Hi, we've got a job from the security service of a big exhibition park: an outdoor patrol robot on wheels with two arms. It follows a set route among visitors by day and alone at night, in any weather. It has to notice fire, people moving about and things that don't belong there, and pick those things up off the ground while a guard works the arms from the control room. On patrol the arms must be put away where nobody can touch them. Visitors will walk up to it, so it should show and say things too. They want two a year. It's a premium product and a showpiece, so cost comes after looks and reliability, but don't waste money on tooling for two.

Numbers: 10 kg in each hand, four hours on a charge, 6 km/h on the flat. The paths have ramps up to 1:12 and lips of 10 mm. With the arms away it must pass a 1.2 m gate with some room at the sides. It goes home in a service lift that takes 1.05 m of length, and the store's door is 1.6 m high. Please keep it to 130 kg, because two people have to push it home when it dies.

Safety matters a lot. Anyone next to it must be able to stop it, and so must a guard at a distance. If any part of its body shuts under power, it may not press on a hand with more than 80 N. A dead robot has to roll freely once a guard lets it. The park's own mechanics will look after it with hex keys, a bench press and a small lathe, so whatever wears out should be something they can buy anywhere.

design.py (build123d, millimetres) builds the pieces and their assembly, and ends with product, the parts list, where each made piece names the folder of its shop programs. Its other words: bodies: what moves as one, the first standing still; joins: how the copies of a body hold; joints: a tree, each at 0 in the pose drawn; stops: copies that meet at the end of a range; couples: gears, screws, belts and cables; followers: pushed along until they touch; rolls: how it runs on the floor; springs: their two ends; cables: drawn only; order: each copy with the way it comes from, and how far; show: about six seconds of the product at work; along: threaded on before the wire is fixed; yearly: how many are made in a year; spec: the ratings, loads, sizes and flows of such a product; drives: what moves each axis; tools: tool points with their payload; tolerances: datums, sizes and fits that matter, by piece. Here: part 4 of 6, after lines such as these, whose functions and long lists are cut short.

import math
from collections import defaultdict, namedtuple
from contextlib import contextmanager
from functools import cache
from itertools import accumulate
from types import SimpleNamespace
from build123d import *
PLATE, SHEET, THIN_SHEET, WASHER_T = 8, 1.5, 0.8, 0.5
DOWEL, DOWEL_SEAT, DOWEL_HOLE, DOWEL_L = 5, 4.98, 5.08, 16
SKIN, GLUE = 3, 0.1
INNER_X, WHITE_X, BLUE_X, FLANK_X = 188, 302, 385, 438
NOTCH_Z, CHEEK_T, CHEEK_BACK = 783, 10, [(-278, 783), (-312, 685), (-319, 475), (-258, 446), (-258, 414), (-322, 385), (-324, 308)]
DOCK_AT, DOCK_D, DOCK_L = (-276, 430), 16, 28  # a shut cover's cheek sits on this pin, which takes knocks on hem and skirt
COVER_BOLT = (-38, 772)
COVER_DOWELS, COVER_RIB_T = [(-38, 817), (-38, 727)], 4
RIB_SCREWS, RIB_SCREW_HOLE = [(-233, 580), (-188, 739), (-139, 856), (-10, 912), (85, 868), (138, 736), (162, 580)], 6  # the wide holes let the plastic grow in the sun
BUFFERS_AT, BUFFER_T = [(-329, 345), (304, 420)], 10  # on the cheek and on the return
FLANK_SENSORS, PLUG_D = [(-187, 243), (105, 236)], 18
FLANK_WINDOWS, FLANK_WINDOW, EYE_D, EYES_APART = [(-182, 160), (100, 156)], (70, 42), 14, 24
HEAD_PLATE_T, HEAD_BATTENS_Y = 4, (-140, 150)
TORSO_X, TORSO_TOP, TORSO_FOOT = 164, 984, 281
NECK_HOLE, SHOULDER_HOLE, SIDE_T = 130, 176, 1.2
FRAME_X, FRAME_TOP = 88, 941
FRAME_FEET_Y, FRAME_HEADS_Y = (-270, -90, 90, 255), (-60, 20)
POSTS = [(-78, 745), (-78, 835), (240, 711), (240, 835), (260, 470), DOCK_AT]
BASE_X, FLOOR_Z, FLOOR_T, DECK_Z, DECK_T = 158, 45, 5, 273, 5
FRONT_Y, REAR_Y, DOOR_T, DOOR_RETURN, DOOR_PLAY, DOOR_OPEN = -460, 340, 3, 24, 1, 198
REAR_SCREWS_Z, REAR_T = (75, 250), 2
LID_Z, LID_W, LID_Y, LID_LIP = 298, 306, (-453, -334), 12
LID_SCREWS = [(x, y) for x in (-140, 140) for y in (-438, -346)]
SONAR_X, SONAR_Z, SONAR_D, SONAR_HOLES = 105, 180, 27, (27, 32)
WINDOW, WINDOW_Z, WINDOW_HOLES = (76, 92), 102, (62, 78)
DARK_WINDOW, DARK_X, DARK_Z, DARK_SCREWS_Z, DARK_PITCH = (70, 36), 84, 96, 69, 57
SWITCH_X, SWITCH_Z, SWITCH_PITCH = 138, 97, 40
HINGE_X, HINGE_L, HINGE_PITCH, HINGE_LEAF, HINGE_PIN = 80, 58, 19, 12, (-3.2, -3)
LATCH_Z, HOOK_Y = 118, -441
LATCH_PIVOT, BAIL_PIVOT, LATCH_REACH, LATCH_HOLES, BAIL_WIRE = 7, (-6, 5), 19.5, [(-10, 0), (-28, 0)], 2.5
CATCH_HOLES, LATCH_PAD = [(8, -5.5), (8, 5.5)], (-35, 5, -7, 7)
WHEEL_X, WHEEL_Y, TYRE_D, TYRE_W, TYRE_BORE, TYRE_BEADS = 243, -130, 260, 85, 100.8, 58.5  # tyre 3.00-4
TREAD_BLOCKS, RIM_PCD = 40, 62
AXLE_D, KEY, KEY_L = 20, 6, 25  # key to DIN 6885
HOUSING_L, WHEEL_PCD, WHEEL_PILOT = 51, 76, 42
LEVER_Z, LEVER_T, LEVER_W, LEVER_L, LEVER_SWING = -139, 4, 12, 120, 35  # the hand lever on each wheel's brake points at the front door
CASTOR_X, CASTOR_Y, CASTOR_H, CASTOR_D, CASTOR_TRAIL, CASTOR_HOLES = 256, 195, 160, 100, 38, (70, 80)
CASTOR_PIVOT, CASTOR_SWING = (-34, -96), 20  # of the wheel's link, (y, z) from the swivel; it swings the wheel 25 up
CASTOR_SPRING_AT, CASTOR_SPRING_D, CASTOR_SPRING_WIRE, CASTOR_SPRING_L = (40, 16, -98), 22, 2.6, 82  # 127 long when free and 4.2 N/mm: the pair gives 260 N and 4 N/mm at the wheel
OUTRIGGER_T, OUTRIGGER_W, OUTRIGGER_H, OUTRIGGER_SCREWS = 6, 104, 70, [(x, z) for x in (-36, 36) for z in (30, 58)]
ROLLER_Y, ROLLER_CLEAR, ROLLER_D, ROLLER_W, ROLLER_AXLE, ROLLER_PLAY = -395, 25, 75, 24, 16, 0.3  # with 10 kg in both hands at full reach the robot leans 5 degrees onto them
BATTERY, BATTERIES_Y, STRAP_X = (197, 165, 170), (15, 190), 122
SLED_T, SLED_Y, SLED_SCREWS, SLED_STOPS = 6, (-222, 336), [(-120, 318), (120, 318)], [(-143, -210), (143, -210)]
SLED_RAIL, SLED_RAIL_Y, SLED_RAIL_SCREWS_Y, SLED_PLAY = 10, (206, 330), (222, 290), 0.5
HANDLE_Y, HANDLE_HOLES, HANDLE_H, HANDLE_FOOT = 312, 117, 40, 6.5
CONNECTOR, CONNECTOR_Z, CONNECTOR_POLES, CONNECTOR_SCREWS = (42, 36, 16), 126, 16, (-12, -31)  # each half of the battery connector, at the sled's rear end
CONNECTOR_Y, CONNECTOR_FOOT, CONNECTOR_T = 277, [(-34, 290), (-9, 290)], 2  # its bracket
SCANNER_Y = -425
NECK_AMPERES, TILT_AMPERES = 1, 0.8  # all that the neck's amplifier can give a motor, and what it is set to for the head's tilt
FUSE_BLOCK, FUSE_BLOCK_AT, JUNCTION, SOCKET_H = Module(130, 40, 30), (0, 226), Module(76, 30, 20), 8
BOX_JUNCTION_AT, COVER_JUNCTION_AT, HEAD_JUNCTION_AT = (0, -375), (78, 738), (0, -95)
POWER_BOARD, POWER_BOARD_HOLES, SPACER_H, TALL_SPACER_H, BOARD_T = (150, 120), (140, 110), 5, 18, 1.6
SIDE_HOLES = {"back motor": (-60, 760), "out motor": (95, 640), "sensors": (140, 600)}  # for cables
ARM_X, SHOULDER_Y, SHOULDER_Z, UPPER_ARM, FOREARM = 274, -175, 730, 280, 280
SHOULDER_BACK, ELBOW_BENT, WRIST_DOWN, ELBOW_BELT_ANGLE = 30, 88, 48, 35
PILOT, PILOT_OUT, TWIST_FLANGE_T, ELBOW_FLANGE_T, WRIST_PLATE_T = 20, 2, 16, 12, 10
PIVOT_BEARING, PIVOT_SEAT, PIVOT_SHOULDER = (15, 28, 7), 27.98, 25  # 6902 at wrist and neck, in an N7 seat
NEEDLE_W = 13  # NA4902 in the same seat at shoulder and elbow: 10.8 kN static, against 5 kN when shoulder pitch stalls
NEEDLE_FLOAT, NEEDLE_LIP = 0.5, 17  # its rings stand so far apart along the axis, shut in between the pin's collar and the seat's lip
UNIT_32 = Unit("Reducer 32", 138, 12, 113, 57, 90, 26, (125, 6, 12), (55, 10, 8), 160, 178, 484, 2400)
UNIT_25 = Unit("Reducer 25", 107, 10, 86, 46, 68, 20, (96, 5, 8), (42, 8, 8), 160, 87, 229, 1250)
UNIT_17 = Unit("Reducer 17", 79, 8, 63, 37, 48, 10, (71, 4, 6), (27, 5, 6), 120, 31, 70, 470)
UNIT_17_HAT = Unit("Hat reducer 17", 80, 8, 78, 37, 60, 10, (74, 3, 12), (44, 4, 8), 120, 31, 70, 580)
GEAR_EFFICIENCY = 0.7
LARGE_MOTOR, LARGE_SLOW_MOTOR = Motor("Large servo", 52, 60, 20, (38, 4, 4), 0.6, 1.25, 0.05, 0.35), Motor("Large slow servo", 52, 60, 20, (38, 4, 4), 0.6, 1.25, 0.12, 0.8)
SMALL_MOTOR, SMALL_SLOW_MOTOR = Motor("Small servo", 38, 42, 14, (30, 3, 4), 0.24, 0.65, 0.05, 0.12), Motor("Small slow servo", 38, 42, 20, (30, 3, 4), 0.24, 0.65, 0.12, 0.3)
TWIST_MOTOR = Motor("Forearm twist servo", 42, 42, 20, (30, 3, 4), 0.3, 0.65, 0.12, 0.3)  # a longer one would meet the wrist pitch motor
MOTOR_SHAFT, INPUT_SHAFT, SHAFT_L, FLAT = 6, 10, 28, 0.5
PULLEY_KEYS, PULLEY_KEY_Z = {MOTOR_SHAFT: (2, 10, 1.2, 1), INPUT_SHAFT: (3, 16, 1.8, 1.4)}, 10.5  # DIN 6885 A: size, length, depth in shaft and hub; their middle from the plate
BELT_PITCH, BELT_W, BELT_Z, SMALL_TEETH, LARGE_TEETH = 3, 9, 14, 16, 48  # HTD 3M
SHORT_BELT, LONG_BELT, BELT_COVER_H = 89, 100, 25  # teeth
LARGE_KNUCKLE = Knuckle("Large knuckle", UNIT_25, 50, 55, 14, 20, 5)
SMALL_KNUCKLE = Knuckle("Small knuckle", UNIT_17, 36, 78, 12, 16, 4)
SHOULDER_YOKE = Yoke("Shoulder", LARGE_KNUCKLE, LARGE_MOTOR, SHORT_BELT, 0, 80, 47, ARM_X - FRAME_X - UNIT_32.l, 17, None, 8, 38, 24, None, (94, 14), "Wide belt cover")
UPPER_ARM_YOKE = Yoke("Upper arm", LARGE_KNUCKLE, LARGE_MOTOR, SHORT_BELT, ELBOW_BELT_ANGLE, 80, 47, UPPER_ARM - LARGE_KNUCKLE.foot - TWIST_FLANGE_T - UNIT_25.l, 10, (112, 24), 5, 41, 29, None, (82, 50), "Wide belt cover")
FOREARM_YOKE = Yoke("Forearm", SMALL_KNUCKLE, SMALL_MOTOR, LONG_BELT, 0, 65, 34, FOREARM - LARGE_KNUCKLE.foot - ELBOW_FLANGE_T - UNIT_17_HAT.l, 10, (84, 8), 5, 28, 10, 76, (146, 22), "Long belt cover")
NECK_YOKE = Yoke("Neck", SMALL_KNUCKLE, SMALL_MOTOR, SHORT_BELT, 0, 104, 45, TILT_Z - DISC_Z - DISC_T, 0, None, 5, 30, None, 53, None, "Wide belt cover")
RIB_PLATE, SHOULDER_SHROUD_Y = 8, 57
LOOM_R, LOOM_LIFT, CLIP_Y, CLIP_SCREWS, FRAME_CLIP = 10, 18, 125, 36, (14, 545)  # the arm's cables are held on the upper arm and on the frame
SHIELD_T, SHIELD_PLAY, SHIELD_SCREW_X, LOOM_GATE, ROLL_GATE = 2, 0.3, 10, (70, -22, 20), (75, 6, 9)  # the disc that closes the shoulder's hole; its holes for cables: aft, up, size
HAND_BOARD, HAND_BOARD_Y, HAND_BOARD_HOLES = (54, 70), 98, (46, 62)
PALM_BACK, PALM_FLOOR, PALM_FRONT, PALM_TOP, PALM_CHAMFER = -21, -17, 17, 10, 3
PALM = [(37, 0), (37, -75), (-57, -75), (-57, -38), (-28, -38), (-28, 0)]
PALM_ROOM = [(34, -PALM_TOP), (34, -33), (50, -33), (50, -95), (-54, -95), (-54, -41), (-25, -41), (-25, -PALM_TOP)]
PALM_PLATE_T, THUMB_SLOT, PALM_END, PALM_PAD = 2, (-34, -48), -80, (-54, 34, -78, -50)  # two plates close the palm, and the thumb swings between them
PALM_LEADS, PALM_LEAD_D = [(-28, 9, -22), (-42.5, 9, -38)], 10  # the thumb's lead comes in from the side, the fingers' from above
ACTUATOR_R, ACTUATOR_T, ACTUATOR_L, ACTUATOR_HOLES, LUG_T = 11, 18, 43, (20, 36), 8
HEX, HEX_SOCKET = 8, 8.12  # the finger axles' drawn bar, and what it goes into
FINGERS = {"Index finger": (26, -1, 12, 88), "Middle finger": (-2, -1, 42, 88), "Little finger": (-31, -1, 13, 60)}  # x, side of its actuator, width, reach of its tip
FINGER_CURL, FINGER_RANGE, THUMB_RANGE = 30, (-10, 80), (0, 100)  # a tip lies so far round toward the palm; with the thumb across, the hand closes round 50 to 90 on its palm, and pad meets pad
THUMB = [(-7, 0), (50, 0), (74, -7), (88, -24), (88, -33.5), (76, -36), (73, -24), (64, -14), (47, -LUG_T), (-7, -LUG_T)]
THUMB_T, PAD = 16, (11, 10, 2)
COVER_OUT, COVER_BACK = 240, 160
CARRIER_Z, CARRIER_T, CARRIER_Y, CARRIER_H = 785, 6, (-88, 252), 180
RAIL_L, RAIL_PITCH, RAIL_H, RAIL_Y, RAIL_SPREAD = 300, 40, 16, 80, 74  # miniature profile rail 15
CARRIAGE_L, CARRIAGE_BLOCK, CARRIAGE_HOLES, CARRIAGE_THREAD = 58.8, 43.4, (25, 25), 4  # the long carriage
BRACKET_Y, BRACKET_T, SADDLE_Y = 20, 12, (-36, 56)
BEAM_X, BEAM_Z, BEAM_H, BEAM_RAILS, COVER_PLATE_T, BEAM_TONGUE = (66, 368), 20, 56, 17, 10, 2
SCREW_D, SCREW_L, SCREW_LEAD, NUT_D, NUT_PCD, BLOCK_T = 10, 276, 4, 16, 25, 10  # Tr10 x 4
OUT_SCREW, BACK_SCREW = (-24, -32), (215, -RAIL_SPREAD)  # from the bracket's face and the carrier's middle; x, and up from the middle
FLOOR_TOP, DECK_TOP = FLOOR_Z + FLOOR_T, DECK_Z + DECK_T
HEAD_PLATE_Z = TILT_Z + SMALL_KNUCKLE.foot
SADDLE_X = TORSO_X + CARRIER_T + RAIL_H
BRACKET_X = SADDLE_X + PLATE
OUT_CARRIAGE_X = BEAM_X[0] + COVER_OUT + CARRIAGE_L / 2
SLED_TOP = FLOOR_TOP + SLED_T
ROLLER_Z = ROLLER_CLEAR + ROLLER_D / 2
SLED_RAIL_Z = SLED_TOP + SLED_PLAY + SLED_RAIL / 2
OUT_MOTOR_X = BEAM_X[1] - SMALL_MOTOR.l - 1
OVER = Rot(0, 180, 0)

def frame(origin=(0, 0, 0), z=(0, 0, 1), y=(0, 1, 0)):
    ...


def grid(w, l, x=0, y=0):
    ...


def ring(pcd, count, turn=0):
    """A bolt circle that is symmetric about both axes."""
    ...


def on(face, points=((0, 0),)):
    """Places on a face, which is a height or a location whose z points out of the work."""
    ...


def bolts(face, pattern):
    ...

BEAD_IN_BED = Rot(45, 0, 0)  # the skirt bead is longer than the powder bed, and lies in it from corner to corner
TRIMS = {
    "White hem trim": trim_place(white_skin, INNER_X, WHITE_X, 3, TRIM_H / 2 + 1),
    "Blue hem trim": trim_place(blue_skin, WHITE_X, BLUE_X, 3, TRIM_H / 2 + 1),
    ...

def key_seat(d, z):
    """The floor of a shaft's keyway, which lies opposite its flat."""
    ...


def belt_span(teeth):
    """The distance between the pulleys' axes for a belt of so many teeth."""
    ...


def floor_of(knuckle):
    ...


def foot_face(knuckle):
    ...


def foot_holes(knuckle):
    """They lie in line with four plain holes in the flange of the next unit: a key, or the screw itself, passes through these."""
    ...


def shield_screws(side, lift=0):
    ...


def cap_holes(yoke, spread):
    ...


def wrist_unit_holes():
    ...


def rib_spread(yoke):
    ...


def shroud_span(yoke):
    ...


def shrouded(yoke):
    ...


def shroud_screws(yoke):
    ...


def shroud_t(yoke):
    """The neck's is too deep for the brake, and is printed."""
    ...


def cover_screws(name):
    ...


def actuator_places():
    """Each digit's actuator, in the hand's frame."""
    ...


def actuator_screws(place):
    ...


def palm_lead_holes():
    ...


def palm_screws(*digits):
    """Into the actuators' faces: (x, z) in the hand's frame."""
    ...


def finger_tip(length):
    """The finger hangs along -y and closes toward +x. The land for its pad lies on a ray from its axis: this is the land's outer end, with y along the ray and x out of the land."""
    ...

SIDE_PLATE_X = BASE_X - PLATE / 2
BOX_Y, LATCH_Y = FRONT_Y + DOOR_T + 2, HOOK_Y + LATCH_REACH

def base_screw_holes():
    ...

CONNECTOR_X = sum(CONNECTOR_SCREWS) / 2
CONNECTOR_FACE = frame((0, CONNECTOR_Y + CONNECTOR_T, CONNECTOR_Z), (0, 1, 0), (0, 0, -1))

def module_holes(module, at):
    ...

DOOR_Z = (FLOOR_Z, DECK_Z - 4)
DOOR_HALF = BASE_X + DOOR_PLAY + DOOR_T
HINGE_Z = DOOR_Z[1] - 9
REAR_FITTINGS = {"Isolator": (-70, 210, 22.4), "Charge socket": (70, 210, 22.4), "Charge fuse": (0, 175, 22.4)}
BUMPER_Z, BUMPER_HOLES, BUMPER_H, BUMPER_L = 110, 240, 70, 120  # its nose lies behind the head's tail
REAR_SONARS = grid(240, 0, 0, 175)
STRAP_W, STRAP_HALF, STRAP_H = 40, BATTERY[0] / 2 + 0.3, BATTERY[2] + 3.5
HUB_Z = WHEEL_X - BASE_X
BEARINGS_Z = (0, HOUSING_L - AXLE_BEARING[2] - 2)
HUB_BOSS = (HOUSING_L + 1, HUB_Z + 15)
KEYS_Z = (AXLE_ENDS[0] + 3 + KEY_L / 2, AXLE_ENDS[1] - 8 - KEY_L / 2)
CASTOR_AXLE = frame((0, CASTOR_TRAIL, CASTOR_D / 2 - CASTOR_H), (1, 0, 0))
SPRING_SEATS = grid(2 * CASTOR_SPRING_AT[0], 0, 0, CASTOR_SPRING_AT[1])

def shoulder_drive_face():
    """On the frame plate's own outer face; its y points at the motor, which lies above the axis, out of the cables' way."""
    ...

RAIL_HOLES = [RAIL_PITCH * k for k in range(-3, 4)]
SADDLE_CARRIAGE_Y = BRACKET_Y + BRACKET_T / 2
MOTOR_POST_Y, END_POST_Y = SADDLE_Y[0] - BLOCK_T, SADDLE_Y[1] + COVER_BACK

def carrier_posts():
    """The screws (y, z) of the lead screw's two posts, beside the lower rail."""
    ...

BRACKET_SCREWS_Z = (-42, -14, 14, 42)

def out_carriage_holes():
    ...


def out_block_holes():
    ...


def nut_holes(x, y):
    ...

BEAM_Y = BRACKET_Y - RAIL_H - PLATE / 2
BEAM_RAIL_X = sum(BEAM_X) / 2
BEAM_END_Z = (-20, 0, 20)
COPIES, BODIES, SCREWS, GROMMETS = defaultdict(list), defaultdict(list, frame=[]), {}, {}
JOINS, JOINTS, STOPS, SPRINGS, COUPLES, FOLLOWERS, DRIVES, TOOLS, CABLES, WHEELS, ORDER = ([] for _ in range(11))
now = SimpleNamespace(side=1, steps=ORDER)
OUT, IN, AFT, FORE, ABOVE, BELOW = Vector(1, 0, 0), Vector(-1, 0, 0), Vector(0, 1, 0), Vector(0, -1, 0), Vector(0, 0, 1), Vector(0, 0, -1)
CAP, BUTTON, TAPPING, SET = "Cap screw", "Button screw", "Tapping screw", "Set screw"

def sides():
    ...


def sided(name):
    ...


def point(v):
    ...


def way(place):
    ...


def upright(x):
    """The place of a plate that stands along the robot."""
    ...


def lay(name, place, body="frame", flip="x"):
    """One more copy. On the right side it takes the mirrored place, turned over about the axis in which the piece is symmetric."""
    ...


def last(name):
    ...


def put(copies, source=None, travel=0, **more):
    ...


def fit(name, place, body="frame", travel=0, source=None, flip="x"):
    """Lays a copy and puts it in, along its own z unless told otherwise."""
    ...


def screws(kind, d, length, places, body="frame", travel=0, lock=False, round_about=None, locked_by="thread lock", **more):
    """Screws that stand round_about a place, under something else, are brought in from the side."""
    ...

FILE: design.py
def grommets(hole, t, places, body="frame"):
    name = f"Grommet {hole}x{t:g}"
    GROMMETS[name] = hole, t
    put([lay(name, place, body) for place in places], way(places[0]), 15)


def join(how, copy, *others):
    JOINS.extend([copy, other, how] for other in others)


@contextmanager
def group(name):
    """What is put in here is built aside."""
    outer, now.steps = now.steps, []
    yield f"@{name}"
    outer.append({"group": name, "steps": now.steps})
    now.steps = outer


def hinge(name, parent, child, place, span=None, **more):
    axis = [now.side * c for c in point(way(place))]
    JOINTS.append({"name": name, "type": "hinge", "on": parent, "moves": child, "at": point(place.position), "axis": axis, **({"range": list(span)} if span else {}), **more})


def spinner(name, parent, place):
    """A body of its own that turns all round."""
    hinge(name, parent, name, place)
    return name


def drive(joint, by, rated, peak, speed, brake=True):
    DRIVES.append({"joint": joint, "by": by, "rated": rated, "peak": peak, "speed": speed, "brake": brake})


# ---------------------------------------------------------------- base


def build_wheel():
    axle_at = frame((BASE_X, WHEEL_Y, TYRE_D / 2), OUT, ABOVE)
    wheel, along = spinner(sided("wheel"), "frame", axle_at), lambda z: axle_at * Pos(0, 0, z)
    key_at = lambda z: axle_at * frame((0, AXLE_D / 2 - 3.5, z), (0, 1, 0), (0, 0, 1))
    motor = [lay("Wheel motor case", along(-PLATE)), lay("Wheel motor output", along(-PLATE), wheel)]
    brake = sided("wheel brake lever")
    lever = lay("Wheel brake lever", along(LEVER_Z - LEVER_T / 2 - PLATE), brake, "z")
    hinge(brake, "frame", brake, axle_at * OVER, (0, LEVER_SWING), holds_by=[lever, motor[0]])
    STOPS.extend({"joint": brake, "at": at, "between": [lever, motor[0]]} for at in (0, LEVER_SWING))
    put([*motor, lever], IN, 30)
    drive(wheel, motor, 12, 35, 860)
    with group(sided("axle")) as shaft:
        axle = fit("Axle", axle_at, wheel)
        rings = []
        for z, source in zip(BEARINGS_Z, (IN, OUT)):
            rings.append([lay("Axle bearing inner", along(z), wheel), lay("Axle bearing outer", along(z))])
            put(rings[-1], source, 80)
            join("press", axle, rings[-1][0])
        join("press", fit("Axle housing", axle_at, travel=120), *[outer for _, outer in rings])
        join("press", axle, *[fit("Axle key", key_at(z), wheel, 60) for z in KEYS_Z])
    put(shaft, OUT, 60)
    screws(CAP, 6, 30, on(along(10), ring(WHEEL_PCD, 4)), lock=True)
    with group(sided("hub and tyre")) as hub:
        fit("Wheel hub", axle_at, wheel)
        tyre = fit("Tyre", along(HUB_Z), wheel, 90)
        fit("Wheel rim", axle_at, wheel, 50)
        screws(BUTTON, 6, 16, on(along(HUB_BOSS[1] + 5), ring(RIM_PCD, 4)), wheel, lock=True)
    put(hub, OUT, 80)
    fit("Hub cap", along(HUB_BOSS[1]), wheel, 50)
    screws(BUTTON, 6, 16, [along(HUB_BOSS[1] + 4)], wheel, lock=True)
    WHEELS.append([wheel, tyre])


def build_castor():
    angle, top = frame((BASE_X, CASTOR_Y, CASTOR_H), ABOVE, OUT), Pos(CASTOR_X, CASTOR_Y, CASTOR_H)
    fit("Outrigger", angle, travel=40, source=OUT)
    screws(CAP, 6, 14, on(angle * frame((0, OUTRIGGER_T, 0), (0, 1, 0), (0, 0, 1)), OUTRIGGER_SCREWS), lock=True)
    fork = spinner(sided("castor swivel"), "frame", top)
    link = sided("castor link")
    hinge(link, fork, link, top * frame((0, *CASTOR_PIVOT), OUT), (0, CASTOR_SWING))
    wheel = spinner(sided("castor wheel"), link, top * CASTOR_AXLE)
    castor = [lay("Castor plate", top), lay("Castor fork", top, fork), lay("Castor link", top, link), lay("Castor wheel", top * CASTOR_AXLE, wheel)]
    for foot in on(top * Pos(0, 0, CASTOR_SPRING_AT[2]), SPRING_SEATS):
        castor.append(lay("Castor spring", foot, fork))
        SPRINGS.append({"copy": castor[-1], "from": [fork, point(foot.position + ABOVE * CASTOR_SPRING_L)], "to": [link, point(foot.position)]})
    STOPS.extend({"joint": link, "at": at, "between": castor[1:3]} for at in (0, CASTOR_SWING))
    put(castor, BELOW, 100)
    screws(CAP, 6, 10, on(top * Pos(0, 0, -3) * OVER, grid(*CASTOR_HOLES)))
    WHEELS.append([wheel, castor[3]])


def build_roller():
    at = frame((BASE_X - PLATE, ROLLER_Y, ROLLER_Z), IN, ABOVE)
    with group(sided("roller")) as roller:
        fit("Roller axle", at)
        fit("Anti-tip roller", at * Pos(0, 0, ROLLER_PLAY), spinner(sided("anti-tip roller"), "frame", at), 40, OUT)
    put(roller, IN, 30)
    screws(BUTTON, 6, 20, [at * Pos(0, 0, -PLATE) * OVER], lock=True)


FRONT = frame((0, FRONT_Y, 0), FORE, ABOVE)
REAR = frame((0, REAR_Y + REAR_T, 0), AFT, ABOVE)


def panel_fit(name, place, t):
    copy = fit(name, place, travel=50)
    fit("Panel nut", place * Pos(0, 0, -t) * OVER, travel=40)
    return copy


BOX_JUNCTION, HEAD_JUNCTION = Pos(*BOX_JUNCTION_AT, DECK_Z) * OVER, Pos(*HEAD_JUNCTION_AT, HEAD_PLATE_Z + HEAD_PLATE_T)
COVER_JUNCTION = frame((BLUE_X - SKIN - COVER_RIB_T, *COVER_JUNCTION_AT), IN, ABOVE)


def fit_junction(place, body, travel):
    fit("Junction box", place, body, travel)
    screws(BUTTON, 4, 6, on(place * Pos(0, 0, 2), module_holes(JUNCTION, (0, 0))), body)


def build_base():
    join("glue", fit("Floor plate", Pos(0, 0, FLOOR_Z)), fit("Splash sheet", Pos(0, 0, FLOOR_Z - THIN_SHEET), travel=20, source=BELOW))
    for _ in sides():
        with group(sided("base side")) as side:
            plate = fit("Base side", upright(SIDE_PLATE_X), flip="z")
            join("glue", plate, fit("Door magnet", frame((BASE_X - PLATE, BOX_Y + 8, SWITCH_Z), IN), travel=20), fit("Base skin", upright(BASE_X + THIN_SHEET / 2), travel=20, flip="z"))
            fit("Sled rail", upright(BASE_X - PLATE - SLED_RAIL / 2) * Pos(0, SLED_RAIL_Z), travel=20, source=IN, flip="z")
            screws(BUTTON, 4, 16, on(upright(BASE_X), [(y, SLED_RAIL_Z) for y in SLED_RAIL_SCREWS_Y]))
            build_wheel()
            build_castor()
            build_roller()
        put(side, ABOVE, 80)
    screws(BUTTON, 4, 12, on(Pos(0, 0, FLOOR_Z) * OVER, base_screw_holes()))
    with group("batteries") as sled:
        fit("Battery sled", Pos(0, 0, FLOOR_TOP))
        fit("Sled handle", Pos(0, HANDLE_Y, SLED_TOP), travel=30)
        screws(CAP, 6, 12, on(SLED_TOP + HANDLE_FOOT, grid(HANDLE_HOLES, 0, 0, HANDLE_Y)), travel=50)
        for y in BATTERIES_Y:
            tray = Pos(0, y, SLED_TOP + SHEET)
            fit("Battery tray", Pos(0, y, SLED_TOP), travel=30)
            fit("Battery", tray, travel=60)
            with group(f"strap at {y}") as strap:
                join("glue", fit("Battery strap", tray * Rot(0, 0, 90)), fit("Battery pad", tray * Pos(0, 0, STRAP_H) * OVER, travel=200))
            put(strap, ABOVE, 200)
            screws(BUTTON, 5, 8, on(tray * Pos(0, 0, SHEET), grid(2 * STRAP_X, 0)))
        fit("Connector bracket", Pos(CONNECTOR_X, 0, 0), travel=100)
        screws(BUTTON, 4, 6, on(SLED_TOP + CONNECTOR_T, CONNECTOR_FOOT))
        put([lay(name, CONNECTOR_FACE) for name in ("Battery socket", "Battery plug")], AFT, 30)
        screws(BUTTON, 3, 20, on(CONNECTOR_FACE * Pos(0, 0, CONNECTOR[2]), [(x, 0) for x in CONNECTOR_SCREWS]), lock=True)
    put(sled, AFT, REAR_Y - SLED_Y[0] + 10)
    screws(BUTTON, 5, 10, on(SLED_TOP, SLED_SCREWS))
    put([lay("Stop washer", place) for place in on(SLED_TOP, SLED_STOPS)], ABOVE, 10)
    screws(CAP, 4, 6, on(SLED_TOP + 0.8, SLED_STOPS))
    fit("Laser scanner", Pos(0, SCANNER_Y, FLOOR_TOP), travel=240)
    screws(BUTTON, 4, 8, on(FLOOR_TOP + 4, grid(84, 0, 0, SCANNER_Y)))
    with group("rear plate") as rear:
        inside = REAR * Pos(0, 0, -REAR_T)
        fit("Rear plate", inside)
        fit("Bumper strip", REAR * Pos(0, BUMPER_Z), travel=30)
        screws(BUTTON, 4, 8, on(inside * OVER, grid(BUMPER_HOLES, 0, 0, BUMPER_Z)))
        put([lay("Rear sonar", place) for place in on(inside, REAR_SONARS)], FORE, 40)
        screws(BUTTON, 3, 8, on(REAR, [p for at in REAR_SONARS for p in grid(*SONAR_HOLES, *at)]))
        for name, (x, z, _) in REAR_FITTINGS.items():
            panel_fit(name, REAR * Pos(x, z), REAR_T)
    put(rear, AFT, 60)
    screws(BUTTON, 4, 12, on(REAR, [(s * SIDE_PLATE_X, z) for s in (-1, 1) for z in REAR_SCREWS_Z]))


def build_latch(catch):
    """Gives the joint values at which it has let go."""
    lever, bail, t = sided("latch lever"), sided("latch bail"), DOOR_HALF - BASE_X
    latch = frame((DOOR_HALF, LATCH_Y, LATCH_Z), OUT, BELOW)
    fit("Latch pad", latch * Pos(0, 0, -t), travel=20, flip="y")
    parts = [lay(name, latch, body, "y") for name, body in (("Latch base", "frame"), ("Latch lever", lever), ("Latch bail", bail))]
    put(parts, path=[point(FORE * 3.5), point(OUT * 30)])
    screws(BUTTON, 3, 12, on(latch * Pos(0, 0, 1), LATCH_HOLES), aside={parts[1]: point(ABOVE * 25)})
    hinge(lever, "frame", lever, latch * frame((0, 0, LATCH_PIVOT), AFT, ABOVE), (0, 130))
    hinge(bail, lever, bail, latch * frame((BAIL_PIVOT[0], 0, BAIL_PIVOT[1]), FORE, ABOVE), (0, 160))
    FOLLOWERS.append({"joint": bail, "between": [parts[2], *catch], "pushed": True})
    return {lever: 130, bail: 160}


def build_front_box():
    inside, catches = FRONT * Pos(0, 0, -DOOR_T), []
    with group("door") as front:
        door = fit("Box door", frame((0, FRONT_Y, sum(DOOR_Z) / 2), AFT, OUT), "door")
        seal = fit("Door seal", frame((0, FRONT_Y + DOOR_T, FLOOR_Z), AFT, ABOVE), "door", 30)
        join("glue", seal, door)
        for name, spots, holes in (("Front sonar", [(k * SONAR_X, SONAR_Z) for k in (-1, 0, 1)], SONAR_HOLES), ("Photoelectric switch", grid(2 * DARK_X, 0, 0, DARK_SCREWS_Z), (DARK_PITCH, 0))):
            put([lay(name, place, "door") for place in on(inside, spots)], AFT, 40)
            screws(BUTTON, 3, 8, on(FRONT, [p for at in spots for p in grid(*holes, *at)]), "door")
        fit("Scanner window", FRONT * Pos(0, WINDOW_Z), "door", 20)
        screws(BUTTON, 3, 8, on(FRONT * Pos(0, WINDOW_Z, 4), grid(*WINDOW_HOLES)), "door")
        for _ in sides():
            fit("Door reed switch", inside * Pos(SWITCH_X, SWITCH_Z), "door", 40, AFT)
            screws(BUTTON, 4, 8, on(FRONT, grid(0, SWITCH_PITCH, SWITCH_X, SWITCH_Z)), "door")
            join("glue", fit("Dark window", FRONT * Pos(DARK_X, DARK_Z), "door", 20), door)
            catch = frame((DOOR_HALF, HOOK_Y, LATCH_Z), OUT, BELOW)
            catches.append([fit("Latch catch", catch, "door", 20, flip="y"), *screws(BUTTON, 3, 4, on(catch * Pos(0, 0, 1), CATCH_HOLES), "door")])
            put([lay(name, Pos(HINGE_X, FRONT_Y, DECK_Z), body) for name, body in (("Hinge fixed leaf", "frame"), ("Hinge moving leaf", "door"))], ABOVE, 30)
            screws(BUTTON, 3, 5, on(FRONT * Pos(HINGE_X, HINGE_Z, 2), [(k * HINGE_PITCH, 0) for k in (-1, 0, 1)]), "door")
    put(front, FORE, 60)
    undone = {}
    for _, catch in zip(sides(), catches):
        screws(BUTTON, 3, 8, on(DECK_TOP, grid(2 * HINGE_PITCH, 0, HINGE_X, FRONT_Y + HINGE_LEAF)))
        undone.update(build_latch(catch))
    hinge("door", "frame", "door", frame((0, FRONT_Y + HINGE_PIN[0], DECK_Z + HINGE_PIN[1]), IN), (0, DOOR_OPEN), after=undone, holds_by="hand")  # right up, it leans on the deck's edge
    put([lay("Lid spacer", place) for place in on(DECK_TOP, LID_SCREWS)], ABOVE, 30)
    fit("Box lid", Location(), travel=40)
    screws(BUTTON, 4, 25, on(LID_Z, LID_SCREWS))


def mount_board(name, face, holes, body="frame", spacer="Board spacer", height=SPACER_H):
    put([lay(spacer, place, body) for place in on(face, grid(*holes))], way(face), 20)
    fit(name, face * Pos(0, 0, height), body, 30)
    screws(CAP, 3, height + 7, on(face * Pos(0, 0, height + BOARD_T), grid(*holes)), body)


# ---------------------------------------------------------------- geared joints

# An axis: its links, its range from the pose as drawn, and what it gives at the joint in N m and degrees a second
Joint = namedtuple("Joint", "name parent child span rated peak speed")


def geared(unit, motor, belt):
    """Rated and peak torque at a joint: what the motor gives through its gearing, or what the reducer bears if that is less; the amplifier limits the current to suit."""
    gain = unit.ratio * GEAR_EFFICIENCY * (LARGE_TEETH / SMALL_TEETH if belt else 1)
    return min(unit.rated, round(motor.rated * gain)), min(unit.peak, round(motor.peak * gain))


def limited(unit, motor, belt, amperes=NECK_AMPERES):
    """The same at the neck, whose amplifier gives no more current, so that rated and peak are one."""
    torque = round(amperes * motor.per_ampere * unit.ratio * GEAR_EFFICIENCY * (LARGE_TEETH / SMALL_TEETH if belt else 1), 1)
    return torque, torque


def flat_turn(unit):
    """An input shaft stands with its flat between two of the flange's screws, where a key reaches its pulley's set screw."""
    return 90 + 180 / unit.flange_bolts[2]


def lay_reducer(joint, unit, place, carrier, turn=0, belt=True):
    """The flange stands on the carrier, which also holds the motor; the drum is on the joint's other link."""
    rotor = spinner(f"{joint.name} input", carrier, place)
    flange = lay(f"{unit.name} flange", place, carrier)
    drum = lay(f"{unit.name} drum", place * Rot(0, 0, turn), joint.child if carrier == joint.parent else joint.parent)
    shaft = lay(f"{unit.name} input shaft", place * Rot(0, 0, flat_turn(unit)), rotor) if belt else lay(f"{unit.name} input hub", place, rotor)
    COUPLES.append({"follows": rotor, "drive": joint.name, "ratio": unit.ratio, "between": [shaft, drum if carrier == joint.parent else flange], "unit": True})
    return [flange, drum, shaft]


def fit_motor(joint, motor, place, carrier, rotor):
    parts = [lay(f"{motor.name} case", place, carrier), lay(f"{motor.name} shaft", place, rotor)]
    put(parts, -way(place), 70)
    drive(joint.name, parts, joint.rated, joint.peak, joint.speed)


def direct_motor(joint, motor, seat, t, carrier):
    """seat: where the unit's flange will stand; the plate, t thick, lies behind it."""
    fit_motor(joint, motor, seat * Pos(0, 0, -t), carrier, f"{joint.name} input")
    d = motor.bolts[1]
    screws(CAP, d, 12, bolts(seat * Pos(0, 0, -d - 0.5), motor.bolts), carrier)


def flange_screws(unit, seat, t, body):
    """From the motor's side of a plate, t thick, sunk into it."""
    d = unit.flange_bolts[1]
    screws(CAP, d, max(12, 2 * d + 4), bolts(seat * Pos(0, 0, d + 0.5 - t) * OVER, unit.flange_bolts), body, lock=True)


def belt_motor(joint, motor, seat, teeth, turn=0):
    """The motor stands on the same face of the plate as the unit, beside it."""
    place = seat * Rot(0, 0, turn) * Pos(0, belt_span(teeth))
    fit_motor(joint, motor, place * OVER, joint.parent, spinner(f"{joint.name} motor", joint.parent, place))
    screws(CAP, motor.bolts[1], 16, bolts(place * Pos(0, 0, -PLATE) * OVER, motor.bolts), joint.parent, lock=True)


def belt_stage(joint, unit, seat, teeth, turn=0):
    """Screws the unit's flange to its plate, and adds the 3 : 1 belt behind the plate."""
    carrier, rotor, span, back = joint.parent, f"{joint.name} motor", belt_span(teeth), Pos(0, 0, -PLATE) * OVER
    line = seat * Rot(0, 0, turn) * back
    screws(CAP, unit.flange_bolts[1], 20 if unit is UNIT_32 else 16, bolts(line, unit.flange_bolts), carrier, lock=True)
    pulleys = []
    for name, place, bore, body in (("Motor pulley", line * Pos(0, span), MOTOR_SHAFT, rotor), ("Reducer pulley", seat * Rot(0, 0, turn + flat_turn(unit)) * back, INPUT_SHAFT, f"{joint.name} input")):
        fit(name.replace("pulley", "key"), place * key_seat(bore, PULLEY_KEY_Z), body, 8)
        pulleys.append(fit(name, place, body, 30))
        screws(SET, 3, 4, [place * frame((0, bore / 2 - FLAT + 4, 4.5), (0, 1, 0), (0, 0, 1))], body, 14 if body == rotor else unit.flange / 2)
    loop = lay("Long belt" if teeth == LONG_BELT else "Short belt", line * Pos(0, 0, BELT_Z), carrier)
    put(loop, in_place="wound")
    COUPLES.append({"follows": rotor, "drive": f"{joint.name} input", "between": pulleys, "belt": loop})


def build_knuckle(joint, yoke, axis, turn):
    """Gives the face of its foot."""
    knuckle, place = yoke.knuckle, axis * Rot(0, 0, turn)
    floor, d = place * Pos(0, 0, floor_of(knuckle)), knuckle.unit.drum_bolts[1]
    barrel = fit(knuckle.name, place, joint.child)
    pin = fit({NECK_YOKE: "Neck pin", FOREARM_YOKE: "Wrist pin"}.get(yoke, "Pivot pin"), floor, joint.child, 40)
    join("press", pin, barrel)
    put(lay_reducer(joint, knuckle.unit, axis * Rot(0, 0, yoke.turn), joint.parent, turn - yoke.turn), -way(axis), 70)
    screws(CAP, d, 25 if knuckle is LARGE_KNUCKLE else 20, bolts(floor, knuckle.unit.drum_bolts), joint.child)
    return place * foot_face(knuckle), pin


def across(yoke, y):
    """The place of a base or rib across a yoke's plates."""
    return frame((0, y, yoke.w / 2), (0, -1, 0), (-1, 0, 0))


def fit_base(yoke, axis, body):
    """A yoke's base, with the dowels that stand out of its inner face if it is a cap."""
    place = axis * across(yoke, yoke.reach)
    base = fit(f"{yoke.name} base", place, body)
    if yoke.cap:
        dowels = [lay("Yoke dowel", spot, body) for spot in on(place * Pos(0, 0, 1), cap_holes(yoke, yoke.dowels))]
        put(dowels, way(place), 20)
        join("press", base, *dowels)
    return base


def build_twist(joint, foot, unit, motor, yoke, axis):
    """From a large knuckle's foot through a twist joint to the next yoke's base."""
    flange, pilot, t, sunk, through = ("Twist flange", "Pilot pin", TWIST_FLANGE_T, 20, 25) if unit is UNIT_25 else ("Elbow flange", "Pilot dowel", ELBOW_FLANGE_T, 16, 20)
    seat, d = axis * across(yoke, yoke.reach) * OVER, unit.drum_bolts[1]
    with group(f"{joint.name} unit") as adapter:
        plate = fit(flange, foot, joint.parent)
        join("press", fit(pilot, foot * Pos(0, 0, -PILOT_OUT), joint.parent, 30), plate)
        turn = math.degrees(math.acos(min(1, abs(seat.x_axis.direction.dot(foot.x_axis.direction)))))
        put(lay_reducer(joint, unit, seat, joint.child, turn, False), way(foot), 30)
        screws(CAP, d, sunk, bolts(foot * Pos(0, 0, d + 0.5) * OVER, unit.drum_bolts), joint.parent)
    put(adapter, way(foot), 30)
    screws(CAP, 5, through, on(foot * Pos(0, 0, t), foot_holes(LARGE_KNUCKLE)), joint.parent, lock=True, round_about=foot * Pos(0, 0, t))
    with group(f"{joint.name} motor") as base:
        fit_base(yoke, axis, joint.child)
        direct_motor(joint, motor, seat, yoke.base, joint.child)
    put(base, way(foot), 40)
    flange_screws(unit, seat, yoke.base, joint.child)


def yoke_screws(yoke, face, body, plate):
    if yoke.rib:
        screws(BUTTON, 4, 16, on(face, grid(rib_spread(yoke), 0, 0, yoke.rib)), body)
    if yoke is SHOULDER_YOKE:
        root = face * Pos(0, yoke.reach - yoke.base / 2)
        dowels = [lay("Root dowel", spot, body) for spot in on(root * Pos(0, 0, -DOWEL_L), grid(2 * yoke.dowels, 0))]
        put(dowels, way(face), DOWEL_L + 5)
        join("press", plate, *dowels)
        join("press", last(f"{yoke.name} base"), *dowels)
        screws(CAP, yoke.thread, 25, on(root, grid(2 * yoke.spread, 0)), body, lock=True)


def fit_clip(place, body):
    fit("Loom clip", place, body, 20)
    screws(BUTTON, 3, 8, on(place * Pos(0, 0, 3), grid(CLIP_SCREWS, 0)), body)


def build_yoke(joint, yoke, axis, knuckle, pin, base=None):
    """Closes a yoke round a knuckle, which was built aside, as was the yoke's base."""
    body, inner = joint.parent, axis * Pos(0, 0, yoke.w)
    plate = fit(f"{yoke.name} drive plate", axis * Pos(0, 0, -PLATE / 2), body, flip="z")
    put(knuckle, way(axis), 50)
    belt_motor(joint, yoke.motor, axis, yoke.belt, yoke.turn)
    belt_stage(joint, yoke.knuckle.unit, axis, yoke.belt, yoke.turn)
    if yoke.rib:
        fit(f"{yoke.name} rib", axis * across(yoke, yoke.rib + RIB_PLATE / 2), body, yoke.w + 30, way(axis))
    if yoke is SHOULDER_YOKE:
        put(base, way(axis), yoke.w + 30)
    yoke_screws(yoke, axis * Pos(0, 0, -PLATE) * OVER, body, plate)
    with group(f"{joint.name} idler") as idler:
        plate = fit(f"{yoke.name} idler plate", inner * Pos(0, 0, PLATE / 2), body)
        bearing, place, offset = ("Needle", inner * Pos(0, 0, PIVOT_BEARING[2] - NEEDLE_W), NEEDLE_FLOAT) if yoke.knuckle is LARGE_KNUCKLE else ("Pivot", inner, 0)
        rings = [lay(f"{bearing} bearing inner", place * Pos(0, 0, -offset), joint.child), lay(f"{bearing} bearing outer", place, body)]
        put(rings, -way(axis), 20)
        if yoke.knuckle is LARGE_KNUCKLE:  # a ball bearing floats on its greased pin, so that no pressing force passes through the small reducer
            join("press", rings[0], pin)
        join("press", rings[1], plate)
        if shrouded(yoke):
            fit(f"{yoke.name} shroud", inner * frame((0, sum(shroud_span(yoke)) / 2, 0), (0, 0, -1), (-1, 0, 0)), body, 20, flip="y")
            screws(BUTTON, 3, 8, on(inner * Pos(0, 0, -shroud_t(yoke)) * OVER, shroud_screws(yoke)), body)
        if shrouded(yoke) and yoke.lead:
            grommets(yoke.lead[1], PLATE, [inner * Pos(0, yoke.lead[0], PLATE)], body)
        if yoke is UPPER_ARM_YOKE:
            fit_clip(inner * Pos(0, CLIP_Y, PLATE), body)
    put(idler, way(axis), yoke.w + 20)
    yoke_screws(yoke, inner * Pos(0, 0, PLATE), body, plate)
    if yoke.cap:
        put(base, axis.y_axis.direction, 70)
        face = axis * across(yoke, yoke.reach) * OVER
        screws(CAP, yoke.thread, 20, on(face, cap_holes(yoke, yoke.spread)), body, lock=True, round_about=face)


def fit_cover(name, face, body):
    fit(name, face, body, 30)
    screws(CAP, 3, 10, on(face * Pos(0, 0, 3), cover_screws(name)), body)


def fit_belt_cover(yoke, axis, body, idler=False):
    fit_cover(yoke.cover, axis * Pos(0, 0, yoke.w + PLATE) if idler else axis * Rot(0, 0, yoke.turn) * Pos(0, 0, -PLATE) * OVER, body)


# ---------------------------------------------------------------- arm and hand

SHOULDER = Pos(ARM_X, SHOULDER_Y, SHOULDER_Z) * Rot(SHOULDER_BACK, 0, 0)
ELBOW = SHOULDER * Pos(0, 0, -UPPER_ARM) * Rot(-ELBOW_BENT, 0, 0)
PITCH_AXIS = upright(FRAME_X - PLATE / 2) * shoulder_drive_face()
ROLL_AXIS = SHOULDER * frame((0, -SHOULDER_YOKE.w / 2, 0), (0, 1, 0), (-1, 0, 0))
ELBOW_AXIS = SHOULDER * frame((UPPER_ARM_YOKE.w / 2, 0, -UPPER_ARM), (-1, 0, 0), (0, 0, 1))
WRIST_AXIS = ELBOW * frame((FOREARM_YOKE.w / 2, 0, -FOREARM), (-1, 0, 0), (0, 0, 1))
WRIST_FOOT = WRIST_AXIS * Rot(0, 0, -WRIST_DOWN) * foot_face(SMALL_KNUCKLE)
HAND = WRIST_FOOT * frame((0, 0, WRIST_PLATE_T + UNIT_17.l), (0, 0, -1), (-1, 0, 0))


def covers_open():
    return {sided("cover out"): COVER_OUT, sided("cover back"): COVER_BACK}


def reaching(pitch=50):
    """The covers are open and the arm is swung so far forward of hanging, clear of cover, tyre and base."""
    return {**covers_open(), sided("shoulder pitch"): SHOULDER_BACK + pitch}


def arm_joints():
    links = ["frame", *map(sided, ("shoulder", "shoulder knuckle", "upper arm", "elbow knuckle", "forearm", "wrist", "hand"))]
    # With 10 kg at full reach, pitch carries 111 N m, twist 60, elbow 60, forearm twist 22 (with the wrist bent 60 degrees and the load's centre 45 off the palm) and wrist pitch 22.
    # Roll carries 108. Its reducer is rated 87 at 2000 rpm in; life goes with speed times torque cubed, so at the 800 rpm of this axis it is rated 118, within the 140 allowed on average.
    roll_rated = round(UNIT_25.rated * (2000 / 800) ** (1 / 3))
    rows = [
        ("shoulder pitch", SHOULDER * frame(z=IN), (SHOULDER_BACK - 40, SHOULDER_BACK + 120), *geared(UNIT_32, LARGE_MOTOR, True), 30),
        ("shoulder roll", SHOULDER * frame(z=FORE, y=ABOVE), (0, 70), roll_rated, UNIT_25.peak, 30),
        ("upper arm twist", SHOULDER, (-90, 90), *geared(UNIT_25, LARGE_SLOW_MOTOR, False), 45),
        ("elbow", ELBOW * frame(z=IN), (-ELBOW_BENT, 120 - ELBOW_BENT), *geared(UNIT_25, LARGE_MOTOR, True), 45),
        ("forearm twist", ELBOW, (-90, 90), *geared(UNIT_17_HAT, TWIST_MOTOR, False), 60),
        ("wrist pitch", WRIST_AXIS * Pos(0, 0, FOREARM_YOKE.w / 2), (WRIST_DOWN - 60, WRIST_DOWN + 60), *geared(UNIT_17, SMALL_MOTOR, True), 60),
        ("wrist yaw", HAND, (-45, 45), *geared(UNIT_17, SMALL_SLOW_MOTOR, False), 60),  # turns the hand about its own length
    ]
    joints = []
    for (name, place, *figures), parent, child in zip(rows, links, links[1:]):
        joints.append(Joint(sided(name), parent, child, *figures))
        hinge(sided(name), parent, child, place, figures[0], after=covers_open() if parent == "frame" else reaching(90 if name.endswith(("roll", "twist")) else 50))
    return joints

def build_hand(hand):
    with group(sided("palm")) as back:
        palm = fit(sided("palm").capitalize(), HAND, hand)
        join("press", fit("Short pilot dowel", HAND * Pos(0, 0, PILOT_OUT) * OVER, hand, 20, way(HAND)), palm)
    put(back, -way(HAND), 30)
    screws(CAP, 5, 20, bolts(HAND * Pos(0, 0, -PALM_TOP) * OVER, UNIT_17.drum_bolts), hand)
    for hole in palm_lead_holes():
        grommets(PALM_LEAD_D, PALM_ROOM[-1][0] - PALM[-1][0], [HAND * hole], hand)
    TOOLS.append({"on": palm, "at": point((HAND * Pos(0, PALM_FRONT + 2 * PALM_PLATE_T, -70)).position), "payload_kg": 10})
    hub = ACTUATOR_T / 2 + 0.5
    for name, place in actuator_places().items():
        body, motor_at = sided(name.lower()), HAND * place
        if name == "Thumb":
            shaft = motor_at * Rot(0, 0, 90)
            digit_at = shaft * frame((0, 0, -hub), (0, -1, 0), (0, 0, 1))
            axle_at, screw_at = shaft * Pos(0, 0, -hub - LUG_T), frame((0, -LUG_T / 2, HEX / 2 + 4))
            tip, heel = Vector(*THUMB[4]), Vector(*THUMB[5])
            pad_at = frame((tip + heel) / 2, (tip - heel).cross(ABOVE), tip - heel)
        else:
            shaft, digit_at = motor_at, motor_at * Pos(0, 0, hub + LUG_T / 2)
            axle_at, screw_at = shaft * Pos(0, 0, hub + LUG_T) * OVER, frame((0, HEX / 2 + 4, 0), (0, 1, 0), (0, 0, 1))
            pad_at = finger_tip(FINGERS[name][3]) * frame((0, PAD[1] / 2 + 1, 0), (1, 0, 0))
        hinge(body, hand, body, motor_at, THUMB_RANGE if name == "Thumb" else FINGER_RANGE, after=reaching())
        with group(body) as digit:
            motor = [lay("Finger actuator case", motor_at, hand), lay("Finger actuator output", shaft, body)]
            put(motor)
            join("glue", fit("Finger axle", axle_at, body, 40, -way(axle_at)), motor[1])
            phalanx = fit(name, digit_at, body, 50, -way(axle_at), "z")
            screws(SET, 3, 4, [digit_at * screw_at], body)
            join("glue", fit("Finger pad", digit_at * pad_at, body, 10), phalanx)
        put(digit, HAND.y_axis.direction, 60)
        screws(BUTTON, 3, 12, [HAND * spot for spot in actuator_screws(place)], hand)
        drive(body, motor, 3, 4.5, 60, False)  # its worm locks itself
    layer = lambda y: HAND * frame((0, y, 0), FORE, ABOVE)
    toward = HAND.y_axis.direction
    for name, digits in (("Heel plate", ["Thumb"]), ("Palm plate", FINGERS)):
        put([lay("Palm spacer", place, hand) for place in on(layer(PALM_FRONT), palm_screws(*digits))], toward, 20)
        plate = fit(name, layer(PALM_FRONT + PALM_PLATE_T / 2), hand, 20, toward, "z")
        screws(BUTTON, 3, 20, [place * OVER for place in on(layer(PALM_FRONT + PALM_PLATE_T), palm_screws(*digits))], hand, lock=True)
    join("glue", fit("Palm pad", layer(PALM_FRONT + 1.5 * PALM_PLATE_T), hand, 20, toward, "z"), plate)


def build_arm():
    """From the wrist upward; gives the arm with its shoulder unit, and the shoulder's pitch joint."""
    pitch, roll, twist, elbow, forearm_twist, wrist, yaw = arm_joints()
    with group(sided("wrist and hand")) as hand:
        foot, wrist_pin = build_knuckle(wrist, FOREARM_YOKE, WRIST_AXIS, -WRIST_DOWN)
        face = foot * Pos(0, 0, WRIST_PLATE_T)
        with group(f"{yaw.name} unit") as unit:
            fit("Wrist plate", face * OVER, yaw.parent)
            direct_motor(yaw, SMALL_SLOW_MOTOR, face, WRIST_PLATE_T, yaw.parent)
            put(lay_reducer(yaw, UNIT_17, face, yaw.parent, 90, False), way(foot), 40)
            screws(CAP, 4, 16, on(face * Pos(0, 0, UNIT_17.t), wrist_unit_holes()), yaw.parent, lock=True)
        put(unit, way(foot), 60)
        screws(CAP, 4, 30, on(face * Pos(0, 0, UNIT_17.t), foot_holes(SMALL_KNUCKLE)), yaw.parent)
        build_hand(yaw.child)
    with group(sided("elbow")) as base:
        foot, elbow_pin = build_knuckle(elbow, UPPER_ARM_YOKE, ELBOW_AXIS, ELBOW_BENT)
        build_twist(forearm_twist, foot, UNIT_17_HAT, TWIST_MOTOR, FOREARM_YOKE, WRIST_AXIS)
    with group(sided("forearm")) as forearm:
        build_yoke(wrist, FOREARM_YOKE, WRIST_AXIS, hand, wrist_pin, base)
        mount_board("Hand board", WRIST_AXIS * Pos(0, HAND_BOARD_Y, FOREARM_YOKE.w + PLATE), HAND_BOARD_HOLES, wrist.parent)
        for idler in (False, True):
            fit_belt_cover(FOREARM_YOKE, WRIST_AXIS, wrist.parent, idler)
    with group(sided("shoulder knuckle")) as base:
        foot, roll_pin = build_knuckle(roll, SHOULDER_YOKE, ROLL_AXIS, 90)
        build_twist(twist, foot, UNIT_25, LARGE_SLOW_MOTOR, UPPER_ARM_YOKE, ELBOW_AXIS)
    with group(sided("upper arm")) as upper_arm:
        build_yoke(elbow, UPPER_ARM_YOKE, ELBOW_AXIS, forearm, elbow_pin, base)
        fit_belt_cover(UPPER_ARM_YOKE, ELBOW_AXIS, elbow.parent)
    with group(sided("shoulder base")) as base:
        seat = ROLL_AXIS * across(SHOULDER_YOKE, SHOULDER_YOKE.reach)
        plate = fit_base(SHOULDER_YOKE, ROLL_AXIS, pitch.child)
        join("press", fit("Short pilot pin", seat * Pos(0, 0, -PILOT_OUT), pitch.child, 30), plate)
        put(lay_reducer(pitch, UNIT_32, PITCH_AXIS, "frame", SHOULDER_BACK), IN, 30)
        screws(CAP, 10, 20, bolts(seat * Pos(0, 0, SHOULDER_YOKE.base - 10.5), UNIT_32.drum_bolts), pitch.child)
    with group(sided("arm")) as arm:
        build_yoke(roll, SHOULDER_YOKE, ROLL_AXIS, upper_arm, roll_pin, base)
        fit_belt_cover(SHOULDER_YOKE, ROLL_AXIS, roll.parent)
        for name, half, flip in (("Front shoulder shield", -1, "y"), (sided("shoulder shield").capitalize(), 1, "x")):
            fit(name, seat, pitch.child, 100, seat.x_axis.direction * half, flip)
            for place in shield_screws(half, SHIELD_T):
                screws(BUTTON, 3, 8, [seat * place], pitch.child)
    return arm, pitch


# ---------------------------------------------------------------- cover carriers and covers

BRACKET = frame((0, BRACKET_Y, CARRIER_Z), FORE, ABOVE)  # its front face
BACK_MOTOR = frame((BACK_SCREW[0], MOTOR_POST_Y, CARRIER_Z + BACK_SCREW[1]), AFT, ABOVE)
OUT_MOTOR = frame((OUT_MOTOR_X, BRACKET_Y + OUT_SCREW[0], CARRIER_Z + OUT_SCREW[1]), IN, ABOVE)


def fit_rail(place, body):
    fit("Profile rail", place, body, 30)
    screws(CAP, 3, 10, on(place * Pos(0, 0, 5.5), [(0, y) for y in RAIL_HOLES]), body)


def carriage_screws(length, places, body):
    """The washers keep the screws off the floor of the carriage's short threads."""
    put([lay("Carriage washer", place, body) for place in places], way(places[0]), 10)
    screws(CAP, 3, length, [place * Pos(0, 0, WASHER_T) for place in places], body)


def fit_lead_screw(slide, place, body):
    parts = [lay("Screw motor", place, body), lay("Lead screw", place, spinner(f"{slide} screw", body, place))]
    put(parts, -way(place), SCREW_L + 20)
    screws(CAP, 3, 16, bolts(place * Pos(0, 0, BLOCK_T), SMALL_MOTOR.bolts), body)
    drive(slide, parts, 60, 70, 60)
    return parts[1]


def fit_lead_nut(place, body):
    nut = fit("Lead nut", place, body, 30)
    screws(CAP, 3, 10, on(place * Pos(0, 0, 4), nut_holes(0, 0)), body)
    return nut


def build_carrier():
    back, out, saddle, cover = map(sided, ("cover back", "cover out", "saddle", "cover"))
    face = TORSO_X + CARRIER_T
    rail_at = lambda y, s: frame((face, y, CARRIER_Z + s * RAIL_SPREAD), OUT)
    beam_rail_at = lambda x, s: frame((x, BRACKET_Y - RAIL_H, CARRIER_Z + BEAM_Z + s * BEAM_RAILS), AFT, OUT)
    post_at = lambda y: frame((face, y + BLOCK_T / 2, CARRIER_Z + BACK_SCREW[1]), AFT, OUT)
    behind = BRACKET * Pos(0, 0, -BRACKET_T)
    fit("Carrier plate", upright(face - CARRIER_T / 2), flip="z")
    grommets(14, CARRIER_T, on(upright(face), [SIDE_HOLES["back motor"]]))
    for s in (-1, 1):
        fit_rail(rail_at(RAIL_Y, s), "frame")
    with group(saddle) as slider:
        plate = fit("Saddle", upright(SADDLE_X + PLATE / 2) * Pos(0, CARRIER_Z), saddle, flip="z")
        put([lay("Rail carriage", rail_at(SADDLE_CARRIAGE_Y, s), saddle) for s in (-1, 1)], IN, 20)
        carriage_screws(12, on(upright(BRACKET_X), [p for s in (-1, 1) for p in grid(*CARRIAGE_HOLES, SADDLE_CARRIAGE_Y, CARRIER_Z + s * RAIL_SPREAD)]), saddle)
        bracket = fit("Bracket", BRACKET * Pos(0, 0, -BRACKET_T / 2), saddle, 30, OUT, "z")
        screws(CAP, 5, 16, [frame((SADDLE_X, SADDLE_CARRIAGE_Y, CARRIER_Z + z), IN) for z in BRACKET_SCREWS_Z], saddle)
        back_nut = fit_lead_nut(BRACKET * Pos(*BACK_SCREW), saddle)
        carriages = [lay("Rail carriage", beam_rail_at(OUT_CARRIAGE_X, s), saddle) for s in (-1, 1)]
        put(carriages, FORE, 70)
        carriage_screws(16, [place * OVER for place in on(behind, out_carriage_holes())], saddle)
        fit("Motor block", frame((OUT_MOTOR_X - BLOCK_T / 2, BRACKET_Y, CARRIER_Z + OUT_SCREW[1]), OUT, FORE), saddle, 70, FORE)
        screws(CAP, 4, 20, [place * OVER for place in on(behind, out_block_holes())], saddle)
    put(slider, AFT, RAIL_L)
    with group(f"{back} motor") as motor:
        motor_post = fit("Motor post", post_at(MOTOR_POST_Y))
        back_screw = fit_lead_screw(back, BACK_MOTOR, "frame")
    put(motor, FORE, SCREW_L + 50)
    end_post = fit("End post", post_at(END_POST_Y), travel=60)
    screws(CAP, 4, 12, [frame((TORSO_X, *spot), IN) for spot in carrier_posts()])
    out_screw = fit_lead_screw(out, OUT_MOTOR, saddle)
    with group(sided("beam")) as beam:
        fit("Beam", frame((0, BEAM_Y, CARRIER_Z + BEAM_Z), FORE, ABOVE), cover, flip="z")
        for s in (-1, 1):
            fit_rail(beam_rail_at(BEAM_RAIL_X, s), cover)
    put(beam, OUT, RAIL_L + 20)
    ends, inner = [(BEAM_Y, CARRIER_Z + BEAM_Z + z) for z in BEAM_END_Z], BEAM_X[0] - PLATE
    nut_block = fit("Nut block", upright(inner + PLATE / 2) * Pos(0, CARRIER_Z), cover, 30, IN, "z")
    screws(CAP, 4, 16, [frame((inner, *spot), IN) for spot in ends], cover)
    out_nut = fit_lead_nut(OUT_MOTOR * Pos(0, 0, OUT_MOTOR_X - inner), cover)
    cover_plate = fit(sided("cover plate").capitalize(), upright(BEAM_X[1] + COVER_PLATE_T / 2), cover, 30)
    screws(CAP, 4, 16, on(upright(BEAM_X[1] + COVER_PLATE_T - 4.5), ends), cover)
    dowels = [lay("Cover dowel", place, cover) for place in on(upright(BEAM_X[1] + 1), COVER_DOWELS)]
    put(dowels, OUT, 30)
    join("press", cover_plate, *dowels)
    for name, parent, child, place, axis, travel, more in ((back, "frame", saddle, BACK_MOTOR, AFT, COVER_BACK, {"after": {out: COVER_OUT}}), (out, saddle, cover, OUT_MOTOR, OUT, COVER_OUT, {})):
        JOINTS.append({"name": name, "type": "slide", "on": parent, "moves": child, "at": point(place.position), "axis": point(axis), "range": [0, travel], **more})
    for slide, spindle, nut in ((back, back_screw, back_nut), (out, out_screw, out_nut)):
        COUPLES.append({"follows": f"{slide} screw", "drive": slide, "ratio": 360 / SCREW_LEAD, "between": [spindle, nut], "unit": True})
    for slide, at, between in ((back, 0, [plate, motor_post]), (back, COVER_BACK, [plate, end_post]), (out, 0, [cover_plate, bracket]), (out, COVER_OUT, [nut_block, carriages[0]])):
        STOPS.append({"joint": slide, "at": at, "between": between})


def build_cover():
    cover, outside = sided("cover"), upright(FLANK_X)
    with group(cover) as shell:
        white = fit(sided("white band").capitalize(), Location(), cover)
        for name, t, spot, up in zip(("Cover cheek", "Cover return"), (CHEEK_T, SKIN), BUFFERS_AT, (OUT, ABOVE)):
            flange = fit(name, upright(INNER_X - t / 2), cover, 30, IN, "z")
            join("glue", flange, white, fit("Cover buffer", frame(((TORSO_X + INNER_X - t) / 2, *spot), AFT, up), cover, 30, IN))
        white_seam = fit("White seam rib", upright(WHITE_X - SKIN / 2), cover, 30, OUT, "z")
        blue = fit(sided("blue band").capitalize(), Location(), cover, 30, OUT)
        join("glue", white_seam, white, blue)
        blue_seam = fit("Blue seam rib", upright(BLUE_X - SKIN / 2), cover, 30, OUT, "z")
        join("glue", blue_seam, blue)
        fit("Cover rib", upright(BLUE_X - SKIN - COVER_RIB_T / 2), cover, 220, IN, "z")
        put([lay("Rib washer", place, cover) for place in on(upright(BLUE_X), RIB_SCREWS)], OUT, 10)
        screws(BUTTON, 4, 8, on(upright(BLUE_X + 1), RIB_SCREWS), cover, locked_by="nylon patch")  # a liquid lock would crack the ASA
        fit_junction(COVER_JUNCTION, cover, 200)
        flank = fit(sided("flank").capitalize(), Location(), cover, 30, OUT)
        join("glue", flank, blue_seam)
        put([lay("Flank sonar", place, cover) for place in on(outside, FLANK_SENSORS)], OUT, 40)
        put([lay("Sensor nut", place * Pos(0, 0, -SKIN) * OVER, cover) for place in on(outside, FLANK_SENSORS)], IN, 35)
        for place in on(outside, FLANK_WINDOWS):
            join("glue", flank, fit("Flank photocell", place * Pos(0, 0, -SKIN), cover, 30, IN), fit("Flank window", place, cover, 20))
        join("glue", flank, fit(sided("skirt bead").capitalize(), BEAD_IN_BED.inverse(), cover, 20, OUT))
        for name, panel in (("White hem trim", white), ("Blue hem trim", blue)):
            join("glue", fit(name, TRIMS[name][0], cover, 20), panel)
    put(shell, OUT, 260)
    screws(CAP, 8, 14, on(upright(BLUE_X - SKIN), [COVER_BOLT]), cover)
    fit("Flank plug", outside * Pos(*COVER_BOLT), cover, 15)


# ---------------------------------------------------------------- torso, neck and head


def build_torso_side():
    with group(sided("carrier")) as carrier:
        build_carrier()
    arm, pitch = build_arm()
    with group(sided("torso side")) as side:
        fit("Frame plate", upright(FRAME_X - PLATE / 2), flip="z")
        belt_motor(pitch, LARGE_MOTOR, PITCH_AXIS, LONG_BELT)
        fit_clip(upright(FRAME_X) * Pos(*FRAME_CLIP) * Rot(0, 0, 90), "frame")
        put([lay("Post", place) for place in on(upright(FRAME_X), POSTS)], OUT, 30)
        screws(CAP, 5, 20, [frame((FRAME_X - PLATE, *spot), IN) for spot in POSTS])
        with group(sided("side panel")) as wall:
            panel = fit("Side panel", upright(TORSO_X - SIDE_T / 2), flip="z")
            join("glue", panel, *[fit(sided(name).capitalize(), Location(), travel=20, source=IN) for name in ("beam pocket", "side seal")])
        put(wall, OUT, 130)
        grommets(12, SIDE_T, on(upright(TORSO_X), [SIDE_HOLES["out motor"], SIDE_HOLES["sensors"]]))
        grommets(SHOULDER_HOLE, SIDE_T, on(upright(TORSO_X), [(SHOULDER_Y, SHOULDER_Z)]))
        screws(BUTTON, 5, 12, on(upright(TORSO_X), POSTS[4:5]))
        fit("Docking pin", upright(TORSO_X) * Pos(*DOCK_AT), travel=20)
        screws(BUTTON, 5, 40, on(upright(TORSO_X + DOCK_L), [DOCK_AT]), lock=True)
        put(carrier, OUT, 140)
        screws(BUTTON, 5, 16, on(upright(TORSO_X + CARRIER_T), POSTS[:4]))
        put(arm, OUT, 130)
        belt_stage(pitch, UNIT_32, PITCH_AXIS, LONG_BELT)
        fit_cover("Pitch belt cover", PITCH_AXIS * Pos(0, 0, -PLATE) * OVER, "frame")
    put(side, ABOVE, 200)
    screws(CAP, 4, 16, [Pos(FRAME_X - PLATE / 2, y, DECK_Z) * OVER for y in FRAME_FEET_Y], lock=True)
